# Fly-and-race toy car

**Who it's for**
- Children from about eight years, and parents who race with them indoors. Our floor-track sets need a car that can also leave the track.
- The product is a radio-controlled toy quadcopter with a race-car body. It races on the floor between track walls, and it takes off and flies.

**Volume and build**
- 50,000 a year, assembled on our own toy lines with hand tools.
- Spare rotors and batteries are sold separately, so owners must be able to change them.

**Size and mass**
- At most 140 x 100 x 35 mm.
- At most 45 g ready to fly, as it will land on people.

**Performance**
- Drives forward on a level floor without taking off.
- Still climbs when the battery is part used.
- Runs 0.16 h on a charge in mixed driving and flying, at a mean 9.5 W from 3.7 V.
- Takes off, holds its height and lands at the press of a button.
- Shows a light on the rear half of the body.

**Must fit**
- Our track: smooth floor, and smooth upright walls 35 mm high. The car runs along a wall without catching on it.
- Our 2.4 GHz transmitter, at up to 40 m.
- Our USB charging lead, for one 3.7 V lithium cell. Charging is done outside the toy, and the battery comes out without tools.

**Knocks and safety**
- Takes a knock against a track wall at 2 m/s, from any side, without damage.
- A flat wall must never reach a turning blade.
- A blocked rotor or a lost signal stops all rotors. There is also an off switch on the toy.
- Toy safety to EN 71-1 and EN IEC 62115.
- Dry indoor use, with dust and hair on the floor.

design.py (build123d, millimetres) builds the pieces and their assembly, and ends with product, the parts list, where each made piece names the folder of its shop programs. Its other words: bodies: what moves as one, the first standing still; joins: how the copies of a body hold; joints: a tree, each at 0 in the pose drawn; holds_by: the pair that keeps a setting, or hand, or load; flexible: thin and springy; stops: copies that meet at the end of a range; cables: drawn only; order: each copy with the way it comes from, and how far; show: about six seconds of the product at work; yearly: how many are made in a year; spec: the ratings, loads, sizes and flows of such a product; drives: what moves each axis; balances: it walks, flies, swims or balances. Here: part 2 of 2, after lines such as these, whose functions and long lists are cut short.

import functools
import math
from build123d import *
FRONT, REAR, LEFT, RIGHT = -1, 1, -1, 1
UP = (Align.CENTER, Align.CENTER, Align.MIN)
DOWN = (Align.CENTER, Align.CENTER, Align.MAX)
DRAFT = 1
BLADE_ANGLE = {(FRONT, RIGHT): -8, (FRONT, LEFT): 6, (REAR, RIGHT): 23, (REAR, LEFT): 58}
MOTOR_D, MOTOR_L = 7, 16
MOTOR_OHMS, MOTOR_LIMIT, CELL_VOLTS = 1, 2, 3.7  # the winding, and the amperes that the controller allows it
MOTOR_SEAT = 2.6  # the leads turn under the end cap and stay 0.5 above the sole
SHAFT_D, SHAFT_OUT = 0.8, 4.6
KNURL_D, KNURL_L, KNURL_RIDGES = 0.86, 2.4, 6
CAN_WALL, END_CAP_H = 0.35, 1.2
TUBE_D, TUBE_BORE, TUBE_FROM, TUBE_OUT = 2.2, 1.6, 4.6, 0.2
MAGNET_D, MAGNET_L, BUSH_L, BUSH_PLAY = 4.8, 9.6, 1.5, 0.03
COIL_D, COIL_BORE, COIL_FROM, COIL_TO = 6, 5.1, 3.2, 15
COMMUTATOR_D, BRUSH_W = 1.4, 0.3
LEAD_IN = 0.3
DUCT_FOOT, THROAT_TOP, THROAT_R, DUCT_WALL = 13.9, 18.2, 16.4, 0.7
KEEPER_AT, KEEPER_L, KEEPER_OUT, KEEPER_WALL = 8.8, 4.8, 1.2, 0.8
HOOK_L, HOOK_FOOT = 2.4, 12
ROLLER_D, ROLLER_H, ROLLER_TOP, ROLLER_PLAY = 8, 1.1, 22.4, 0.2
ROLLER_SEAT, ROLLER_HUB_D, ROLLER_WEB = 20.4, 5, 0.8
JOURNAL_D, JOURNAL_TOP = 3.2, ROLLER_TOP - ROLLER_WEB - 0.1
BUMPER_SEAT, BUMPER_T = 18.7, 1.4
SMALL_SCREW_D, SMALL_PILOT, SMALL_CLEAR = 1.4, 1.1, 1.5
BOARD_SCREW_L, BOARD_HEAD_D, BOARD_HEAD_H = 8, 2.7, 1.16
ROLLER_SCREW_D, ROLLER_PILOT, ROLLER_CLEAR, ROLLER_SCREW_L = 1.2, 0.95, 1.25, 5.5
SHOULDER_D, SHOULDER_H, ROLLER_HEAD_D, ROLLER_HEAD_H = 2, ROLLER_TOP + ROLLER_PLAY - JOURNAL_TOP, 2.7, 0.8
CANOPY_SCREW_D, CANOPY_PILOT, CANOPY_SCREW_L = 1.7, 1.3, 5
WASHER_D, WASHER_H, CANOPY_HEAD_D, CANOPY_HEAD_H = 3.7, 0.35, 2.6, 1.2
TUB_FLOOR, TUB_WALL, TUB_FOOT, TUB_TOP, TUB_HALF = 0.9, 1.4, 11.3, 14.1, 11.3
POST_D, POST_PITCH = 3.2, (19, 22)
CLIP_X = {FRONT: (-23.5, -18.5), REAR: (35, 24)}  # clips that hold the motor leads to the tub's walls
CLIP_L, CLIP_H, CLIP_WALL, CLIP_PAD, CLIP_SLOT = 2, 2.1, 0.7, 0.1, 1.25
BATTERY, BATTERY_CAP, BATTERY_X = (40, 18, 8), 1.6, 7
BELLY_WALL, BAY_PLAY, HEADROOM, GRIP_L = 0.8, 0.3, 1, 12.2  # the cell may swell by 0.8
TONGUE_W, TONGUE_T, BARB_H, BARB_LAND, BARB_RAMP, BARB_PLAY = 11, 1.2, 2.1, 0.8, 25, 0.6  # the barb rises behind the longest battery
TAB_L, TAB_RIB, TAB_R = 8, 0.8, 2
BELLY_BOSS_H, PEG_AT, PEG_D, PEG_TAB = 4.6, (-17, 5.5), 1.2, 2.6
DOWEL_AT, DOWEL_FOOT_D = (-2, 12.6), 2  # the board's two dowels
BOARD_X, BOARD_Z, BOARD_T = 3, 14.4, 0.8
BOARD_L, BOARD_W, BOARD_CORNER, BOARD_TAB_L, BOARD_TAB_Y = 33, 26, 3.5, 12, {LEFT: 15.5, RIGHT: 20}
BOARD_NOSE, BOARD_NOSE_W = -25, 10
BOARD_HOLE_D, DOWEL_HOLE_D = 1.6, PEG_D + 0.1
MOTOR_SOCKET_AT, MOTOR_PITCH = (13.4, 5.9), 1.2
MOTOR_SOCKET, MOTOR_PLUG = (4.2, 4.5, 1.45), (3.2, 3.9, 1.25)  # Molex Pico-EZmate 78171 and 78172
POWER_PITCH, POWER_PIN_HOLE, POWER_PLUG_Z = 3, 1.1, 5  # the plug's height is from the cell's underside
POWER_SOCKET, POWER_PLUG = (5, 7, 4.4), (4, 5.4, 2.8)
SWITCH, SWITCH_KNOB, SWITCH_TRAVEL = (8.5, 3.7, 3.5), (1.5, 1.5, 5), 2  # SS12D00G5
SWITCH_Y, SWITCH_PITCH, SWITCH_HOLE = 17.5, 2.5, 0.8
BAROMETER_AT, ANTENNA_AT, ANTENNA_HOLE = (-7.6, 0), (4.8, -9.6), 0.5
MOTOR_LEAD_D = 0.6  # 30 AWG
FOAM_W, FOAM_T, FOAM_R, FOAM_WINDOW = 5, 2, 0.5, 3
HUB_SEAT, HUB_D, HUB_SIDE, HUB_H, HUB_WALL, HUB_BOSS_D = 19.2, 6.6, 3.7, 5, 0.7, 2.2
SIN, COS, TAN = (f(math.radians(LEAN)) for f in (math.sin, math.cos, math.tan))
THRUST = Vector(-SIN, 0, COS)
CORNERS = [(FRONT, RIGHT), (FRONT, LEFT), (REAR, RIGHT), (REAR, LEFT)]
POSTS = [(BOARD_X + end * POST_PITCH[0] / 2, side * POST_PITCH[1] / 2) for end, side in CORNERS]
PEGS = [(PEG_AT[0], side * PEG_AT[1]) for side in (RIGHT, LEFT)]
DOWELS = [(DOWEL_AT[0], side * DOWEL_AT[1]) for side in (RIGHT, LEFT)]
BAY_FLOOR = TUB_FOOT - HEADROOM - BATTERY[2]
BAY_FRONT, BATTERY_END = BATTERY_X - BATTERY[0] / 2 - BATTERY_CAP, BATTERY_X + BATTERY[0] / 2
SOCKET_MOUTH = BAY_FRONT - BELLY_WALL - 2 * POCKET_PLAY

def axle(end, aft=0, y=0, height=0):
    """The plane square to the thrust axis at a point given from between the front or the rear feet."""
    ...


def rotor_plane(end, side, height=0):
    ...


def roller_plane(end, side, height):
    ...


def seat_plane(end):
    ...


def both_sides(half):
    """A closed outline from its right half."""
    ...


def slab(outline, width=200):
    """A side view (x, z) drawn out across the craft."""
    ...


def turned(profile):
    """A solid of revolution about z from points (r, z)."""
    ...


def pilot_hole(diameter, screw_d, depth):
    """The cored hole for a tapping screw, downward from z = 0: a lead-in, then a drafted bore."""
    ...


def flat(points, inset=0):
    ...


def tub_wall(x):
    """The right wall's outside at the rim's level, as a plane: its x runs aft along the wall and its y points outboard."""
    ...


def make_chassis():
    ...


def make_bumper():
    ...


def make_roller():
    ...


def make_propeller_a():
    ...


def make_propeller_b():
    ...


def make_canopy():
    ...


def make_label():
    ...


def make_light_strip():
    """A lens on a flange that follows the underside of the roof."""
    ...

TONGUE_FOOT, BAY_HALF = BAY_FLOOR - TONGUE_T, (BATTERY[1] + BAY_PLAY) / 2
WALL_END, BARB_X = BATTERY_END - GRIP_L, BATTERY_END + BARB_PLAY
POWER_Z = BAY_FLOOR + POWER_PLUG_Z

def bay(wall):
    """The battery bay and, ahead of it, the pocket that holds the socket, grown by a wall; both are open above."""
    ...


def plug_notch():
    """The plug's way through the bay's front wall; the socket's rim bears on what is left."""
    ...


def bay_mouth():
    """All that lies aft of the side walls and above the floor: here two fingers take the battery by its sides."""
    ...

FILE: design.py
def make_belly_cover():
    with BuildPart() as part:
        add(bay(BELLY_WALL))
        add(bay_mouth(), mode=Mode.SUBTRACT)
        # four bosses for the board's screws
        with BuildSketch(Plane.XY.offset(TUB_FOOT)):
            with Locations(*POSTS):
                Circle(POST_D / 2)
        extrude(amount=-BELLY_BOSS_H, taper=DRAFT)
        with Locations(*((x, y, TUB_FOOT) for x, y in POSTS)):
            add(pilot_hole(SMALL_PILOT, SMALL_SCREW_D, BELLY_BOSS_H), mode=Mode.SUBTRACT)
        # on tabs at the rim: two pegs that locate the chassis, and two dowels that locate the board
        with BuildSketch(Plane.XY.offset(TUB_FOOT)):
            with Locations(*((x + PEG_TAB / 2, y) for x, y in PEGS)):
                SlotCenterToCenter(PEG_TAB, PEG_TAB)
            with Locations(*((x, y - math.copysign(PEG_TAB / 2, y)) for x, y in DOWELS)):
                SlotCenterToCenter(PEG_TAB, PEG_TAB, rotation=90)
        extrude(amount=-1.5 * BELLY_WALL)
        r, foot, shoulder = PEG_D / 2, DOWEL_FOOT_D / 2, BOARD_Z - TUB_FOOT - 0.2
        peg, dowel = TUB_FLOOR + LEAD_IN, BOARD_Z + BOARD_T + LEAD_IN - TUB_FOOT
        with Locations(*((x, y, TUB_FOOT) for x, y in PEGS)):
            add(turned([(0, 0), (r, 0), (r, peg - LEAD_IN), (r - LEAD_IN, peg), (0, peg)]))
        with Locations(*((x, y, TUB_FOOT) for x, y in DOWELS)):
            add(turned([(0, 0), (foot, 0), (foot - 0.1, shoulder - LEAD_IN), (r, shoulder), (r, dowel - LEAD_IN), (r - LEAD_IN, dowel), (0, dowel)]))
        add([bay(0), plug_notch()], mode=Mode.SUBTRACT)
        # the closed floor thickens between the walls' ends and runs on as a springy tongue, which ends in a release tab
        with BuildSketch(Plane.XY.offset(TONGUE_FOOT)) as tongue:
            add(flat(both_sides([(WALL_END - 3, BAY_HALF - 1), (WALL_END, BAY_HALF - 0.5), (BARB_X, TONGUE_W / 2), (BARB_X + TAB_L, TONGUE_W / 2)])))
            fillet(tongue.vertices().group_by(Axis.X)[-1], TAB_R)
        extrude(amount=TONGUE_T)
        # the catch: a ramp lets the battery in, and a square face keeps it until a finger draws the tab down
        crest, toe = BAY_FLOOR + BARB_H, BARB_X + BARB_LAND + BARB_H / math.tan(math.radians(BARB_RAMP))
        add(slab([(BARB_X, BAY_FLOOR), (BARB_X, crest), (BARB_X + BARB_LAND, crest), (toe, BAY_FLOOR)], TONGUE_W))
        tip = BARB_X + TAB_L
        add(slab([(tip - 3 * TAB_RIB, BAY_FLOOR), (tip - 2 * TAB_RIB, BAY_FLOOR + TAB_RIB / 2), (tip - TAB_RIB, BAY_FLOOR + TAB_RIB / 2), (tip, BAY_FLOOR)], TONGUE_W - 2 * TAB_R))
    return part.part


def make_battery():
    """A lithium polymer pouch cell in a shrink sleeve; the cap at its front holds the protection board and carries the plug."""
    length, width, height = BATTERY
    with BuildPart() as part:
        Box(length, width, height, align=UP)
        fillet(part.edges().filter_by(Axis.X), 2.2)
        with BuildSketch(Plane.YZ.offset(-length / 2)):
            with Locations((0, height / 2)):
                RectangleRounded(width, height, 2.2)
        extrude(amount=-BATTERY_CAP, taper=25)
    return part.part


# ---------------------------------------------------------------- flight board and plugs

MOTOR_SOCKETS = {(end, side): (end * MOTOR_SOCKET_AT[0], side * MOTOR_SOCKET_AT[1]) for end, side in CORNERS}
POWER_PINS_X = SOCKET_MOUTH - POWER_PLUG[0] - BOARD_X
PLUG_GRIP, KEY, PIN_OUT = 0.04, 0.7, 0.8
PLUS, MINUS = 1, 2


def board_outline():
    """Its nose carries the battery's socket, and its right tab the switch."""
    x, y, tab, nose = BOARD_L / 2, BOARD_W / 2, BOARD_TAB_L / 2, BOARD_NOSE_W / 2
    right, left = ([(BOARD_NOSE, nose - 1), (BOARD_NOSE + 1, nose), (-x - 1.5, nose), (-x, nose + 1.5), (-x, y - BOARD_CORNER), (BOARD_CORNER - x, y), (-tab - 2, y), (-tab, BOARD_TAB_Y[side]),
                    (tab, BOARD_TAB_Y[side]), (tab + 2, y), (x - BOARD_CORNER, y), (x, y - BOARD_CORNER)] for side in (RIGHT, LEFT))
    return [*right, *((x, -y) for x, y in reversed(left))]


def motor_socket_place(end, side):
    """On the board's top; the leads leave outboard."""
    return Pos(MOTOR_SOCKETS[end, side]) * Rot(0, 0, 90 + 90 * side)


def motor_pin(end, side, pin):
    """Where a lead leaves its plug, from the board's centre. In all four sockets pin 1 is plus and pin 2 the switched minus."""
    return (motor_socket_place(end, side) * Pos((pin - 1.5) * MOTOR_PITCH, -MOTOR_PLUG[1] / 2, MOTOR_SOCKET[2] - MOTOR_PLUG[2] / 2)).position


def make_flight_board():
    with BuildPart() as part:
        with BuildSketch():
            add(flat(board_outline()))
            with GridLocations(*POST_PITCH, 2, 2):
                Circle(BOARD_HOLE_D / 2, mode=Mode.SUBTRACT)
            with Locations(*((x - BOARD_X, y) for x, y in DOWELS)):
                Circle(DOWEL_HOLE_D / 2, mode=Mode.SUBTRACT)
            with Locations((POWER_PINS_X, 0)), GridLocations(0, POWER_PITCH, 1, 2):
                Circle(POWER_PIN_HOLE / 2, mode=Mode.SUBTRACT)
            with Locations((0, SWITCH_Y)), GridLocations(SWITCH_PITCH, 0, 3, 1):
                Circle(SWITCH_HOLE / 2, mode=Mode.SUBTRACT)
            with Locations(ANTENNA_AT):
                Circle(ANTENNA_HOLE / 2, mode=Mode.SUBTRACT)
        extrude(amount=BOARD_T)
    return part.part


def keyed(width, depth):
    """The section of a two-pole plug: a rectangle with two corners cut off, which fits one way round."""
    with BuildSketch() as section:
        Rectangle(width, depth)
        chamfer(section.vertices().group_by(Axis.Y)[-1], KEY)
    return section.sketch


def motor_plug_body(grip=0):
    width, length, height = MOTOR_PLUG
    with BuildPart() as part:
        with BuildSketch(Plane.XY.offset(MOTOR_SOCKET[2])):
            add(keyed(width + grip, length + grip))
        extrude(amount=-height)
    return part.part


def make_motor_socket():
    """The plug is pressed in from above, and its leads lie flat toward -y, through a notch."""
    with BuildPart() as part:
        Box(*MOTOR_SOCKET, align=UP)
        add(motor_plug_body(), mode=Mode.SUBTRACT)
        with Locations((0, -MOTOR_SOCKET[1] / 2, MOTOR_SOCKET[2])):
            Box(MOTOR_PITCH + MOTOR_LEAD_D + 0.2, MOTOR_PITCH, MOTOR_PLUG[2] - 0.2, align=DOWN, mode=Mode.SUBTRACT)
    return part.part


def make_motor_plug():
    with BuildPart() as part:
        add(motor_plug_body(PLUG_GRIP))
    return part.part


def make_battery_socket():
    """It hangs from the board on its two angled pins, and its mouth, at x = 0, faces aft into the bay."""
    (length, width, height), (depth, *section) = POWER_SOCKET, POWER_PLUG
    reach = BOARD_Z - POWER_Z
    with BuildPart() as part:
        with Locations((0, 0, -height / 2)):
            Box(length, width, reach + height / 2, align=(Align.MAX, Align.CENTER, Align.MIN))
        with BuildSketch(Plane.YZ):
            add(keyed(*section))
        extrude(amount=-depth, mode=Mode.SUBTRACT)
        chamfer(part.faces().sort_by(Axis.X)[-1].inner_wires()[0].edges(), LEAD_IN)
        with Locations((-depth, 0, reach)), GridLocations(0, POWER_PITCH, 1, 2):
            Cylinder(POWER_PIN_HOLE / 2 - 0.05, BOARD_T + PIN_OUT, align=UP)
    return part.part


def make_battery_plug():
    """It stands on the battery's cap, at x = 0, and mates as the battery slides home."""
    depth, width, height = POWER_PLUG
    with BuildPart() as part:
        with BuildSketch(Plane.YZ):
            add(keyed(width + PLUG_GRIP, height))
        extrude(amount=SOCKET_MOUTH - BAY_FRONT - depth + 0.1)
        chamfer(part.faces().sort_by(Axis.X)[0].edges(), LEAD_IN)
    return part.part


def make_power_switch():
    """It hangs under the board, with a slot for its knob."""
    with BuildPart() as part:
        Box(*SWITCH, align=DOWN)
        with Locations((0, 0, -SWITCH[2] / 2)):
            Box(SWITCH_KNOB[0] + SWITCH_TRAVEL, SWITCH_KNOB[1] + 0.1, SWITCH[2] / 2, align=DOWN, mode=Mode.SUBTRACT)
        with GridLocations(SWITCH_PITCH, 0, 3, 1):
            Cylinder(SWITCH_HOLE / 2 - 0.1, BOARD_T + PIN_OUT, align=UP)
    return part.part


def make_switch_knob():
    """It stands 5 clear of the switch, all below the canopy's rim, and slides fore and aft."""
    length, width, height = SWITCH_KNOB
    with BuildPart() as part:
        Box(length, width, height + SWITCH[2] / 2, align=DOWN)
        chamfer(part.edges().group_by(Axis.Z)[0], 0.2)
    return part.part


def make_barometer_foam():
    """It keeps the propeller wash and the light off the barometer's port."""
    with BuildPart() as part:
        with BuildSketch():
            RectangleRounded(FOAM_W, FOAM_W, FOAM_R)
        extrude(amount=FOAM_T)
    return part.part


def make_barometer_collar():
    with BuildPart() as part:
        with BuildSketch():
            RectangleRounded(FOAM_W, FOAM_W, FOAM_R)
            RectangleRounded(FOAM_WINDOW, FOAM_WINDOW, FOAM_R, mode=Mode.SUBTRACT)
        extrude(amount=FOAM_T)
    return part.part


# ---------------------------------------------------------------- motors and screws


def make_motor_can():
    """The drawn can, which closes the magnetic circuit, with the central tube."""
    r, wall, top = MOTOR_D / 2, CAN_WALL, MOTOR_L
    with BuildPart() as part:
        add(turned([(r - wall, END_CAP_H / 2), (r - 0.1, END_CAP_H / 2), (r, END_CAP_H / 2 + 0.1), (r, top), (TUBE_D / 2, top), (TUBE_D / 2, top - wall), (r - wall, top - wall)]))
        fillet(part.edges().group_by(Axis.Z)[-1].sort_by(SortBy.RADIUS)[-1], 0.4)
        with Locations((0, 0, TUBE_FROM)):
            Cylinder(TUBE_D / 2, top + TUBE_OUT - TUBE_FROM, align=UP)
        Hole(TUBE_BORE / 2)
    return part.part


def make_motor_magnet():
    with BuildPart() as part:
        Cylinder(MAGNET_D / 2, MAGNET_L, align=UP)
        Hole(TUBE_D / 2)
    return part.part


def make_motor_bush():
    """Oiled sintered bronze, one in each end of the tube."""
    with BuildPart() as part:
        Cylinder(TUBE_BORE / 2, BUSH_L, align=UP)
        Hole((SHAFT_D + BUSH_PLAY) / 2)
    return part.part


def make_motor_end_cap():
    """It takes the shaft's end load and carries the two brushes."""
    r = MOTOR_D / 2
    with BuildPart() as part:
        add(turned([(0, 0), (r - 0.1, 0), (r - 0.1, END_CAP_H / 2), (r - CAN_WALL, END_CAP_H / 2), (r - CAN_WALL, END_CAP_H), (0, END_CAP_H)]))
        with Locations((0, 0, END_CAP_H)), GridLocations(COMMUTATOR_D + BRUSH_W + 0.02, 0, 2, 1):
            Box(BRUSH_W, 2 * COMMUTATOR_D, 1.2, align=UP)
    return part.part


def make_motor_rotor():
    """The commutator and the hollow coil, which turns between magnet and can."""
    shaft, disc = SHAFT_D / 2, TUBE_FROM - 0.1
    with BuildPart() as part:
        add(turned([(shaft, END_CAP_H + 0.2), (COMMUTATOR_D / 2, END_CAP_H + 0.2), (COMMUTATOR_D / 2, COIL_FROM), (COIL_D / 2, COIL_FROM), (COIL_D / 2, COIL_TO),
                    (COIL_BORE / 2, COIL_TO), (COIL_BORE / 2, disc - 0.4), (TUBE_D / 2, disc - 0.4), (TUBE_D / 2, disc), (shaft, disc)]))
    return part.part


def make_motor_shaft():
    """Its pointed foot runs on the end cap; its knurled tip bites into the propeller's hub."""
    r, tip = SHAFT_D / 2, MOTOR_L + SHAFT_OUT
    with BuildPart() as part:
        add(turned([(0, END_CAP_H + 0.02), (r, END_CAP_H + 0.2), (r, tip - 0.1), (r - 0.1, tip), (0, tip)]))
        with BuildSketch(Plane.XY.offset(tip - LEAD_IN)):
            with PolarLocations(KNURL_D / 2 - 0.1, KNURL_RIDGES):
                RegularPolygon(0.1, 4)
        extrude(amount=-KNURL_L)
    return part.part


def screw(d, length, head_d, head_h, collar=(), washer=()):
    """A pan-head tapping screw with a cross recess; collar and washer are (diameter, height)."""
    neck = [(d / 2, -collar[1]), (collar[0] / 2, -collar[1]), (collar[0] / 2, 0)] if collar else [(d / 2, 0)]
    with BuildPart() as part:
        add(turned([(0, -length), (d / 10, -length), (d / 2, 0.8 * d - length), *neck, (head_d / 2, 0), (head_d / 2, head_h), (0, head_h)]))
        fillet(part.edges().group_by(Axis.Z)[-1], 0.4 * head_h)
        if washer:
            Cylinder(washer[0] / 2, washer[1], align=UP)
        for angle in (0, 90):
            with BuildSketch(Plane.XZ.rotated((0, 0, angle))):
                Polygon((-0.3 * head_d, head_h), (-0.08 * head_d, 0.2 * head_h), (0.08 * head_d, 0.2 * head_h), (0.3 * head_d, head_h), align=None)
            extrude(amount=0.07 * head_d, both=True, mode=Mode.SUBTRACT)
    return part.part


def make_roller_screw():
    """Its shoulder seats on the journal's end, a ring of 1.9 mm2: 0.012 N m gives 40 N and 21 MPa there."""
    return screw(ROLLER_SCREW_D, ROLLER_SCREW_L + SHOULDER_H, ROLLER_HEAD_D, ROLLER_HEAD_H, collar=(SHOULDER_D, SHOULDER_H))


def make_canopy_screw():
    return screw(CANOPY_SCREW_D, CANOPY_SCREW_L, CANOPY_HEAD_D, CANOPY_HEAD_H, washer=(WASHER_D, WASHER_H))


def make_board_screw():
    return screw(SMALL_SCREW_D, BOARD_SCREW_L, BOARD_HEAD_D, BOARD_HEAD_H)


if __name__ == "__main__":
    bumper, roller, propeller_a, propeller_b = make_bumper(), make_roller(), make_propeller_a(), make_propeller_b()
    can, magnet, bush, end_cap = make_motor_can(), make_motor_magnet(), make_motor_bush(), make_motor_end_cap()
    rotor, shaft = make_motor_rotor(), make_motor_shaft()
    roller_screw, canopy_screw, board_screw = make_roller_screw(), make_canopy_screw(), make_board_screw()
    motor_socket, motor_plug = make_motor_socket(), make_motor_plug()
    motor_places = [rotor_plane(*corner, MOTOR_SEAT).location for corner in CORNERS]
    hub = {corner: rotor_plane(*corner, HUB_SEAT).location * Rot(0, 0, BLADE_ANGLE[corner]) for corner in CORNERS}
    board_top = Pos(BOARD_X, 0, BOARD_Z + BOARD_T)
    socket_places = [board_top * motor_socket_place(*corner) for corner in CORNERS]
    barometer_place = board_top * Pos(BAROMETER_AT)

    assembly = Compound(children=[
        Location() * make_chassis(),  # Chassis-1
        Location() * make_canopy(),  # Canopy-1
        Location() * make_light_strip(),  # Light strip-1
        Location() * make_label(),  # Label-1
        Location() * make_belly_cover(),  # Belly cover-1
        axle(FRONT, height=BUMPER_SEAT).location * Rot(0, 0, 180) * bumper,  # Front bumper-1
        axle(REAR, height=BUMPER_SEAT).location * bumper,  # Rear bumper-1
        *[roller_plane(*corner, ROLLER_SEAT + 0.02).location * roller for corner in CORNERS],  # Roller
        hub[FRONT, RIGHT] * propeller_b,  # Front propeller B-1
        hub[FRONT, LEFT] * propeller_a,  # Front propeller A-1
        hub[REAR, RIGHT] * propeller_a,  # Rear propeller A-1
        hub[REAR, LEFT] * propeller_b,  # Rear propeller B-1
        *[place * can for place in motor_places],  # Motor can
        *[place * end_cap for place in motor_places],  # Motor end cap
        *[place * Pos(0, 0, TUBE_FROM) * magnet for place in motor_places],  # Motor magnet
        *[place * Pos(0, 0, z) * bush for z in (TUBE_FROM, MOTOR_L + TUBE_OUT - BUSH_L) for place in motor_places],  # Motor bush
        *[place * rotor for place in motor_places],  # Motor rotor
        *[place * shaft for place in motor_places],  # Motor shaft
        Pos(BOARD_X, 0, BOARD_Z) * make_flight_board(),  # Flight board-1
        barometer_place * make_barometer_collar(),  # Barometer collar-1
        barometer_place * Pos(0, 0, FOAM_T) * make_barometer_foam(),  # Barometer foam-1
        *[place * motor_socket for place in socket_places],  # Motor socket
        *[place * motor_plug for place in socket_places],  # Motor plug
        Pos(SOCKET_MOUTH, 0, POWER_Z) * make_battery_socket(),  # Battery socket-1
        Pos(BAY_FRONT, 0, POWER_Z) * make_battery_plug(),  # Battery plug-1
        Pos(BOARD_X, SWITCH_Y, BOARD_Z) * make_power_switch(),  # Power switch-1
        Pos(BOARD_X + SWITCH_TRAVEL / 2, SWITCH_Y, BOARD_Z - SWITCH[2] / 2) * make_switch_knob(),  # Switch knob-1
        Pos(BATTERY_X, 0, BAY_FLOOR) * make_battery(),  # Battery-1
        *[roller_plane(*corner, JOURNAL_TOP + SHOULDER_H).location * roller_screw for corner in CORNERS],  # Roller screw
        *[seat_plane(end).location * Rot(0, 0, 20 + 20 * end) * canopy_screw for end in (FRONT, REAR)],  # Canopy screw
        *[Pos(x, y, BOARD_Z + BOARD_T) * board_screw for x, y in POSTS],  # Board screw
    ])

MOTOR = "coreless brushed motor 7 x 16, 3.7 V 4.5 W, 17000 rpm/V, 1.0 ohm, knurled 0.8 shaft; set of two clockwise (red plus, blue minus) and two anticlockwise (white plus, black minus)"
CELL = "lithium polymer battery 1S 3.7 V 430 mAh 30C, 40 x 18 x 8, swelling at most 0.8, sleeved, with 12 A protection circuit, thermistor and built-in BT2.0 plug, 9 A"
SLIDE_SWITCH = "slide switch SS12D00G5, 50 V 0.5 A"
SITES = ["front right", "front left", "rear right", "rear left"]
PROPELLERS = ["Front propeller B-1", "Front propeller A-1", "Rear propeller A-1", "Rear propeller B-1"]
CLOCKWISE_LEADS, ANTICLOCKWISE_LEADS = {PLUS: "red plastic", MINUS: "blue plastic"}, {PLUS: "white plastic", MINUS: "black plastic"}
BLUE, PALE_BLUE, BLACK = "#0a6fe0 plastic", "#1e9bf0 plastic", "#1b1b1d plastic"


def four(name, first=1):
    return [f"{name}-{k}" for k in range(first, first + 4)]


def self_tapping(d, pitch, start, length):
    return [{"male": True, "d": d, "pitch": -pitch, "from": [0, 0, -start], "to": [0, 0, -start - length]}]


def motor_lead(end, side, pin):
    """From the end cap out of the cup's notch, through the keeper, past the bridge, through two clips on the tub's wall and over its rim into the plug."""
    mouth = motor_pin(end, side, pin) + Vector(BOARD_X, 0, BOARD_Z + BOARD_T)
    plane, inward, bend = rotor_plane(end, side), Vector(0, -side, 0), 3 * MOTOR_LEAD_D
    # the pair lies flat all the way; the lead whose pin is nearer the board's middle takes the outer lane
    apart = math.copysign(MOTOR_LEAD_D / 2 + 0.01, end * (BOARD_X + MOTOR_SOCKETS[end, side][0] - mouth.X))
    foot, lane, run = 0.8 - end * apart, -end * (0.72 + apart), (HOOK_FOOT + KEEPER_WALL + DUCT_FOOT) / 2

    def on_pod(aft, towards_spine, height):
        return plane.from_local_coords((aft, -side * towards_spine, height))

    def by_wall(x, along, out, z, turn=0, climb=0):
        """A point beside the tub's wall, and a heading toward the board that turns inboard and climbs."""
        wall = tub_wall(x)
        heading = (wall.x_dir * -end).rotate(Axis.Z, end * turn)
        point = wall.from_local_coords((-end * along, out, z)) + Vector((TUB_TOP - z) * TAN, 0, 0) + heading.rotate(Axis.Z, -90 * end) * apart
        return Vector(point.X, side * point.Y, point.Z), Vector(heading.X, side * heading.Y, climb)

    down, in_clip = inward - THRUST * 0.55, (CLIP_PAD + CLIP_SLOT / 2, TUB_FOOT + CLIP_WALL + MOTOR_LEAD_D / 2 + 0.05)
    past_bridge = {FRONT: [(on_pod(lane - 0.9, 13, run - 1.5), down), (on_pod(lane - 0.9, 16, run - 3.2), down), by_wall(-36, 0, 0.9, TUB_FOOT - 0.8, climb=0.2)],
                   REAR: [(on_pod(lane - 1.2, 13.6, run - 1), inward - THRUST * 0.1)]}[end]
    over_rim = {FRONT: by_wall(-13, 0, 1.2, BOARD_Z + 0.2, 20, 0.9), REAR: by_wall(20, 0, 1.2, BOARD_Z - 0.1, 20, 0.9)}[end]
    return [
        (on_pod(foot, 1.2, MOTOR_SEAT), -THRUST),
        (on_pod(foot, 1.2 + bend, MOTOR_SEAT - bend), inward),
        (on_pod(foot, 1.2 + 2 * bend, MOTOR_SEAT), THRUST),
        (on_pod(lane, 1.2 + 2 * bend, run - 2), THRUST),
        (on_pod(lane, 3.2 + 2 * bend, run), inward),
        (on_pod(lane, KEEPER_AT + 0.6, run), inward),
        *past_bridge,
        *[by_wall(x, along * CLIP_L, *in_clip) for x in CLIP_X[end] for along in (-0.5, 0.5)],
        over_rim,
        (mouth, inward),
    ]

def antenna():
    """A quarter wave of wire, led forward under the cockpit's roof."""
    foot = Vector(BOARD_X + ANTENNA_AT[0], ANTENNA_AT[1], BOARD_Z + BOARD_T)
    return [(foot, (0, 0, 1)), (foot + Vector(-1.5, 2, 5), (-0.5, 0.5, 1)), (foot + Vector(-9, 6, 10.5), (-1, 0.3, 0.2)), (foot + Vector(-23, 8, 11), (-1, 0.1, -0.1))]


def cable(d, finish, way):
    return {"d": d, "finish": finish, "through": [["airframe", list(Vector(point)), list(Vector(heading))] for point, heading in way]}


def along_thrust(*copies):
    return {"put": list(copies), "from": list(THRUST), "travel": 30}


def upright(*copies, way=1):
    return {"put": list(copies), "from": [0, 0, way], "travel": 35}


product = {
    "name": "Toy race quadcopter with track rollers",
    "yearly": 50000,
    "pieces": {
        "Chassis": {"folder": "chassis", "material": "PA6", "finish": BLACK},
        "Canopy": {"folder": "canopy", "material": "PET", "finish": BLUE},
        "Light strip": {"folder": "light_strip", "material": "PC", "finish": "#3c9cf5 plastic"},
        # cut flat, the label takes the roof's curve only when it is stuck on
        "Label": {"folder": "label", "material": "PET", "finish": "#26262a plastic", "flexible": True},
        "Belly cover": {"folder": "belly_cover", "material": "PP", "finish": BLACK},
        "Front bumper": {"folder": "bumper", "material": "PA6", "finish": BLUE},
        "Rear bumper": {"folder": "bumper", "material": "PA6", "finish": BLACK},
        "Roller": {"folder": "roller", "material": "acetal (POM)", "finish": "#0f7fdc plastic"},
        "Front propeller A": {"folder": "propeller_a", "material": "PA6", "finish": PALE_BLUE},
        "Front propeller B": {"folder": "propeller_b", "material": "PA6", "finish": PALE_BLUE},
        "Rear propeller A": {"folder": "propeller_a", "material": "PA6", "finish": BLACK},
        "Rear propeller B": {"folder": "propeller_b", "material": "PA6", "finish": BLACK},
        "Flight board": {"folder": "flight_board", "material": "FR4", "finish": "green"},
        "Barometer collar": {"folder": "barometer_collar", "material": "foam", "finish": "dark grey foam"},
        "Barometer foam": {"folder": "barometer_foam", "material": "foam", "finish": "dark grey foam"},
        "Motor can": {"bought": MOTOR, "material": "steel", "finish": "nickel", "grams": 1},
        "Motor magnet": {"bought": MOTOR, "material": "NdFeB", "finish": "nickel", "grams": 1},
        "Motor bush": {"bought": MOTOR, "material": "sintered bronze", "finish": "bronze", "grams": 0.02},
        "Motor end cap": {"bought": MOTOR, "material": "PA6", "finish": BLACK, "grams": 0.1},
        "Motor rotor": {"bought": MOTOR, "material": "copper", "finish": "copper", "grams": 0.34},
        "Motor shaft": {"bought": MOTOR, "material": "stainless steel 420", "finish": "steel", "grams": 0.08},
        "Battery": {"bought": CELL, "material": "pouch cell", "finish": "aluminium", "grams": 11},
        "Battery plug": {"bought": CELL, "material": "PA6", "finish": "white plastic", "grams": 0.12},
        "Battery socket": {"bought": "socket BT2.0, right angle, raised, 2 poles, 9 A", "material": "PA6", "finish": "white plastic", "grams": 0.35},
        "Power switch": {"bought": SLIDE_SWITCH, "material": "steel", "finish": "nickel", "grams": 0.25},
        "Switch knob": {"bought": SLIDE_SWITCH, "material": "PA6", "finish": BLACK, "grams": 0.03},
        "Motor socket": {"bought": "socket Molex Pico-EZmate 78171-0002, 2 poles at 1.2, 2.5 A", "material": "PA6", "finish": BLACK, "grams": 0.04},
        "Motor plug": {"bought": "plug Molex Pico-EZmate 78172-0002, 2 poles at 1.2, 2.5 A", "material": "PA6", "finish": "white plastic", "grams": 0.03},
        "Roller screw": {"bought": "shoulder tapping screw 1.2 x 5.5, shoulder 2 x 1.1, cross recess", "material": "steel", "finish": "nickel", "grams": 0.1,
                         "threads": self_tapping(ROLLER_SCREW_D, 0.4, SHOULDER_H, ROLLER_SCREW_L)},
        "Canopy screw": {"bought": "washer-head tapping screw 1.7 x 5, cross recess", "material": "steel", "finish": "blackened steel", "grams": 0.12,
                         "threads": self_tapping(CANOPY_SCREW_D, 0.6, 0, CANOPY_SCREW_L)},
        "Board screw": {"bought": "TAPPING 1.4x8"},
    },
    "bodies": {
        "airframe": ["Chassis-1"],
        **{f"{site} rotor": copies for site, *copies in zip(SITES, four("Motor rotor"), four("Motor shaft"), PROPELLERS)},
        **{f"{site} roller": [copy] for site, copy in zip(SITES, four("Roller"))},
        "switch": ["Switch knob-1"],
    },
    "joins": [
        *[[copy, "Chassis-1", "press"] for copy in four("Motor can")],
        *[[blades, shaft, "press"] for blades, shaft in zip(PROPELLERS, four("Motor shaft"))],
        *[[copy, "Flight board-1", "solder"] for copy in (*four("Motor socket"), "Battery socket-1", "Power switch-1")],
        # the plugs are held by their contacts' friction, and pull out by hand
        *[[male, female, "press"] for male, female in zip((*four("Motor plug"), "Battery plug-1"), (*four("Motor socket"), "Battery socket-1"))],
        ["Barometer collar-1", "Flight board-1", "glue"],
        ["Barometer foam-1", "Barometer collar-1", "glue"],
        ["Light strip-1", "Canopy-1", "glue"],
        ["Label-1", "Canopy-1", "glue"],
        ["Battery-1", "Belly cover-1", "snap"],
    ],
    "joints": [
        *[{"name": f"{site} rotor", "type": "hinge", "on": "airframe", "moves": f"{site} rotor", "at": list(rotor_plane(*corner, HUB_SEAT).origin), "axis": list(THRUST)}
          for site, corner in zip(SITES, CORNERS)],
        *[{"name": f"{site} roller", "type": "hinge", "on": "airframe", "moves": f"{site} roller", "at": list(roller_plane(*corner, (ROLLER_SEAT + ROLLER_TOP) / 2).origin), "axis": list(THRUST)}
          for site, corner in zip(SITES, CORNERS)],
        # forward is on
        {"name": "switch", "type": "slide", "on": "airframe", "moves": "switch", "at": [BOARD_X, SWITCH_Y, BOARD_Z - SWITCH[2]], "axis": [-1, 0, 0], "range": [0, SWITCH_TRAVEL],
         "holds_by": ["Power switch-1", "Switch knob-1"]},
    ],
    "stops": [{"joint": "switch", "at": at, "between": ["Switch knob-1", "Power switch-1"]} for at in (0, SWITCH_TRAVEL)],
    # Direct drive at 0.56 mN m per ampere, from a cell that sags by 0.08 ohm. Hover: 29,500 rpm, 0.35 mN m, 0.7 A.
    # Flat out at 3.7 V: 37,500 rpm, 0.56 mN m, 1.1 A and 63 g of thrust in all; 58 g at 3.5 V; 40,000 rpm and 1.25 A on a full cell.
    # The controller reads each motor's current on its shunt and holds it to 2 A, which is the peak.
    "drives": [{"joint": f"{site} rotor", "by": [stator, rotor], "rated": 0.0005, "peak": 0.001, "speed": 240000, "brake": False}
               for site, stator, rotor in zip(SITES, four("Motor can"), four("Motor rotor"))],
    "balances": True,  # it flies
    # Rails
    #   VBAT: the 3.7 V 430 mAh cell, through its protection and its plug into J1 (9 A); 2.8 A in hover, 5 A flat out, 8 A with all four at the limit.
    #   VSW: behind the slide switch SW1, which carries no motor current; 10 mA for the two LEDs and 40 mA for the regulator U5.
    #   +3V0: from U5, for controller U1, radio U2, gyro U3 and barometer U4.
    # Motors, each on a 20 A low-side MOSFET with flyback diode, gate pull-down and 10 milliohm shunt, a 2.5 A plug and two 30 AWG leads.
    # In every socket pin 1 is VBAT and takes the red or white lead; pin 2 is the MOSFET's drain and takes the blue or black one.
    #   front right, anticlockwise: Q1, R12, J2, white and black      front left, clockwise:    Q2, R13, J3, red and blue
    #   rear right, clockwise:      Q3, R14, J4, red and blue         rear left, anticlockwise: Q4, R15, J5, white and black
    # Each shunt has its own analogue input of U1: a motor that stays at the 2 A limit for 0.3 s is blocked, and all four are cut; its coil has warmed by 10 K.
    # Gyro and barometer lie on the board's I2C bus, the radio on its SPI bus; the radio's antenna is the last cable.
    # There are no brakes or encoders. Switching off lets the pull-downs cut all four motors.
    # The current limit and the cuts on a stop command, a blocked rotor or a lost signal are firmware, which is left out
    "cables": [
        *[cable(MOTOR_LEAD_D, colour, motor_lead(end, side, pin)) for end, side in CORNERS for pin, colour in (CLOCKWISE_LEADS if end == side else ANTICLOCKWISE_LEADS).items()],
        cable(0.5, "white plastic", antenna()),
    ],
    "order": [
        {"put": ["Belly cover-1"]},
        # the leads are laid into keepers and clips while both sides of the chassis are free
        {"group": "frame", "steps": [{"put": ["Chassis-1"]}, *[along_thrust(*unit) for unit in zip(
            *(four(f"Motor {name}") for name in ("can", "magnet", "bush", "end cap", "rotor", "shaft")), four("Motor bush", 5))]]},
        upright("@frame"),
        {"group": "board", "steps": [{"put": ["Flight board-1"]}, upright(*four("Motor socket")), upright("Battery socket-1", way=-1), upright("Power switch-1", "Switch knob-1", way=-1),
                                     upright("Barometer collar-1"), upright("Barometer foam-1")]},
        upright("@board"),
        upright(*four("Board screw")),
        upright(*four("Motor plug")),
        along_thrust("Front bumper-1", "Rear bumper-1"),
        along_thrust(*four("Roller")),
        along_thrust(*four("Roller screw")),
        {"group": "canopy", "steps": [{"put": ["Canopy-1"]}, upright("Light strip-1", way=-1), upright("Label-1")]},
        upright("@canopy"),
        along_thrust("Canopy screw-1", "Canopy screw-2"),
        along_thrust(*PROPELLERS),
        {"put": ["Battery-1", "Battery plug-1"], "from": [1, 0, 0], "travel": 90},
    ],
    "show": [
        {"move": {"switch": SWITCH_TRAVEL}, "seconds": 0.3},
        {"light": True, "seconds": 0.3},
        *[{"move": {**{f"{site} rotor": -end * side * turns * 360 for site, (end, side) in zip(SITES, CORNERS)},
                    **{f"{site} roller": -side * rolled[side] * 360 for site, (_, side) in zip(SITES, CORNERS)}}, "seconds": seconds, "steady": True}
          for turns, rolled, seconds in ((1, {LEFT: 0, RIGHT: 0}, 1.5), (5, {LEFT: 3, RIGHT: 0}, 2), (11, {LEFT: 3, RIGHT: 4}, 2))],
    ],
    "spec": {"size": [125, 90, 30], "grams": 39, "volts": CELL_VOLTS, "watts": 9.5, "run_hours": 0.16},
}
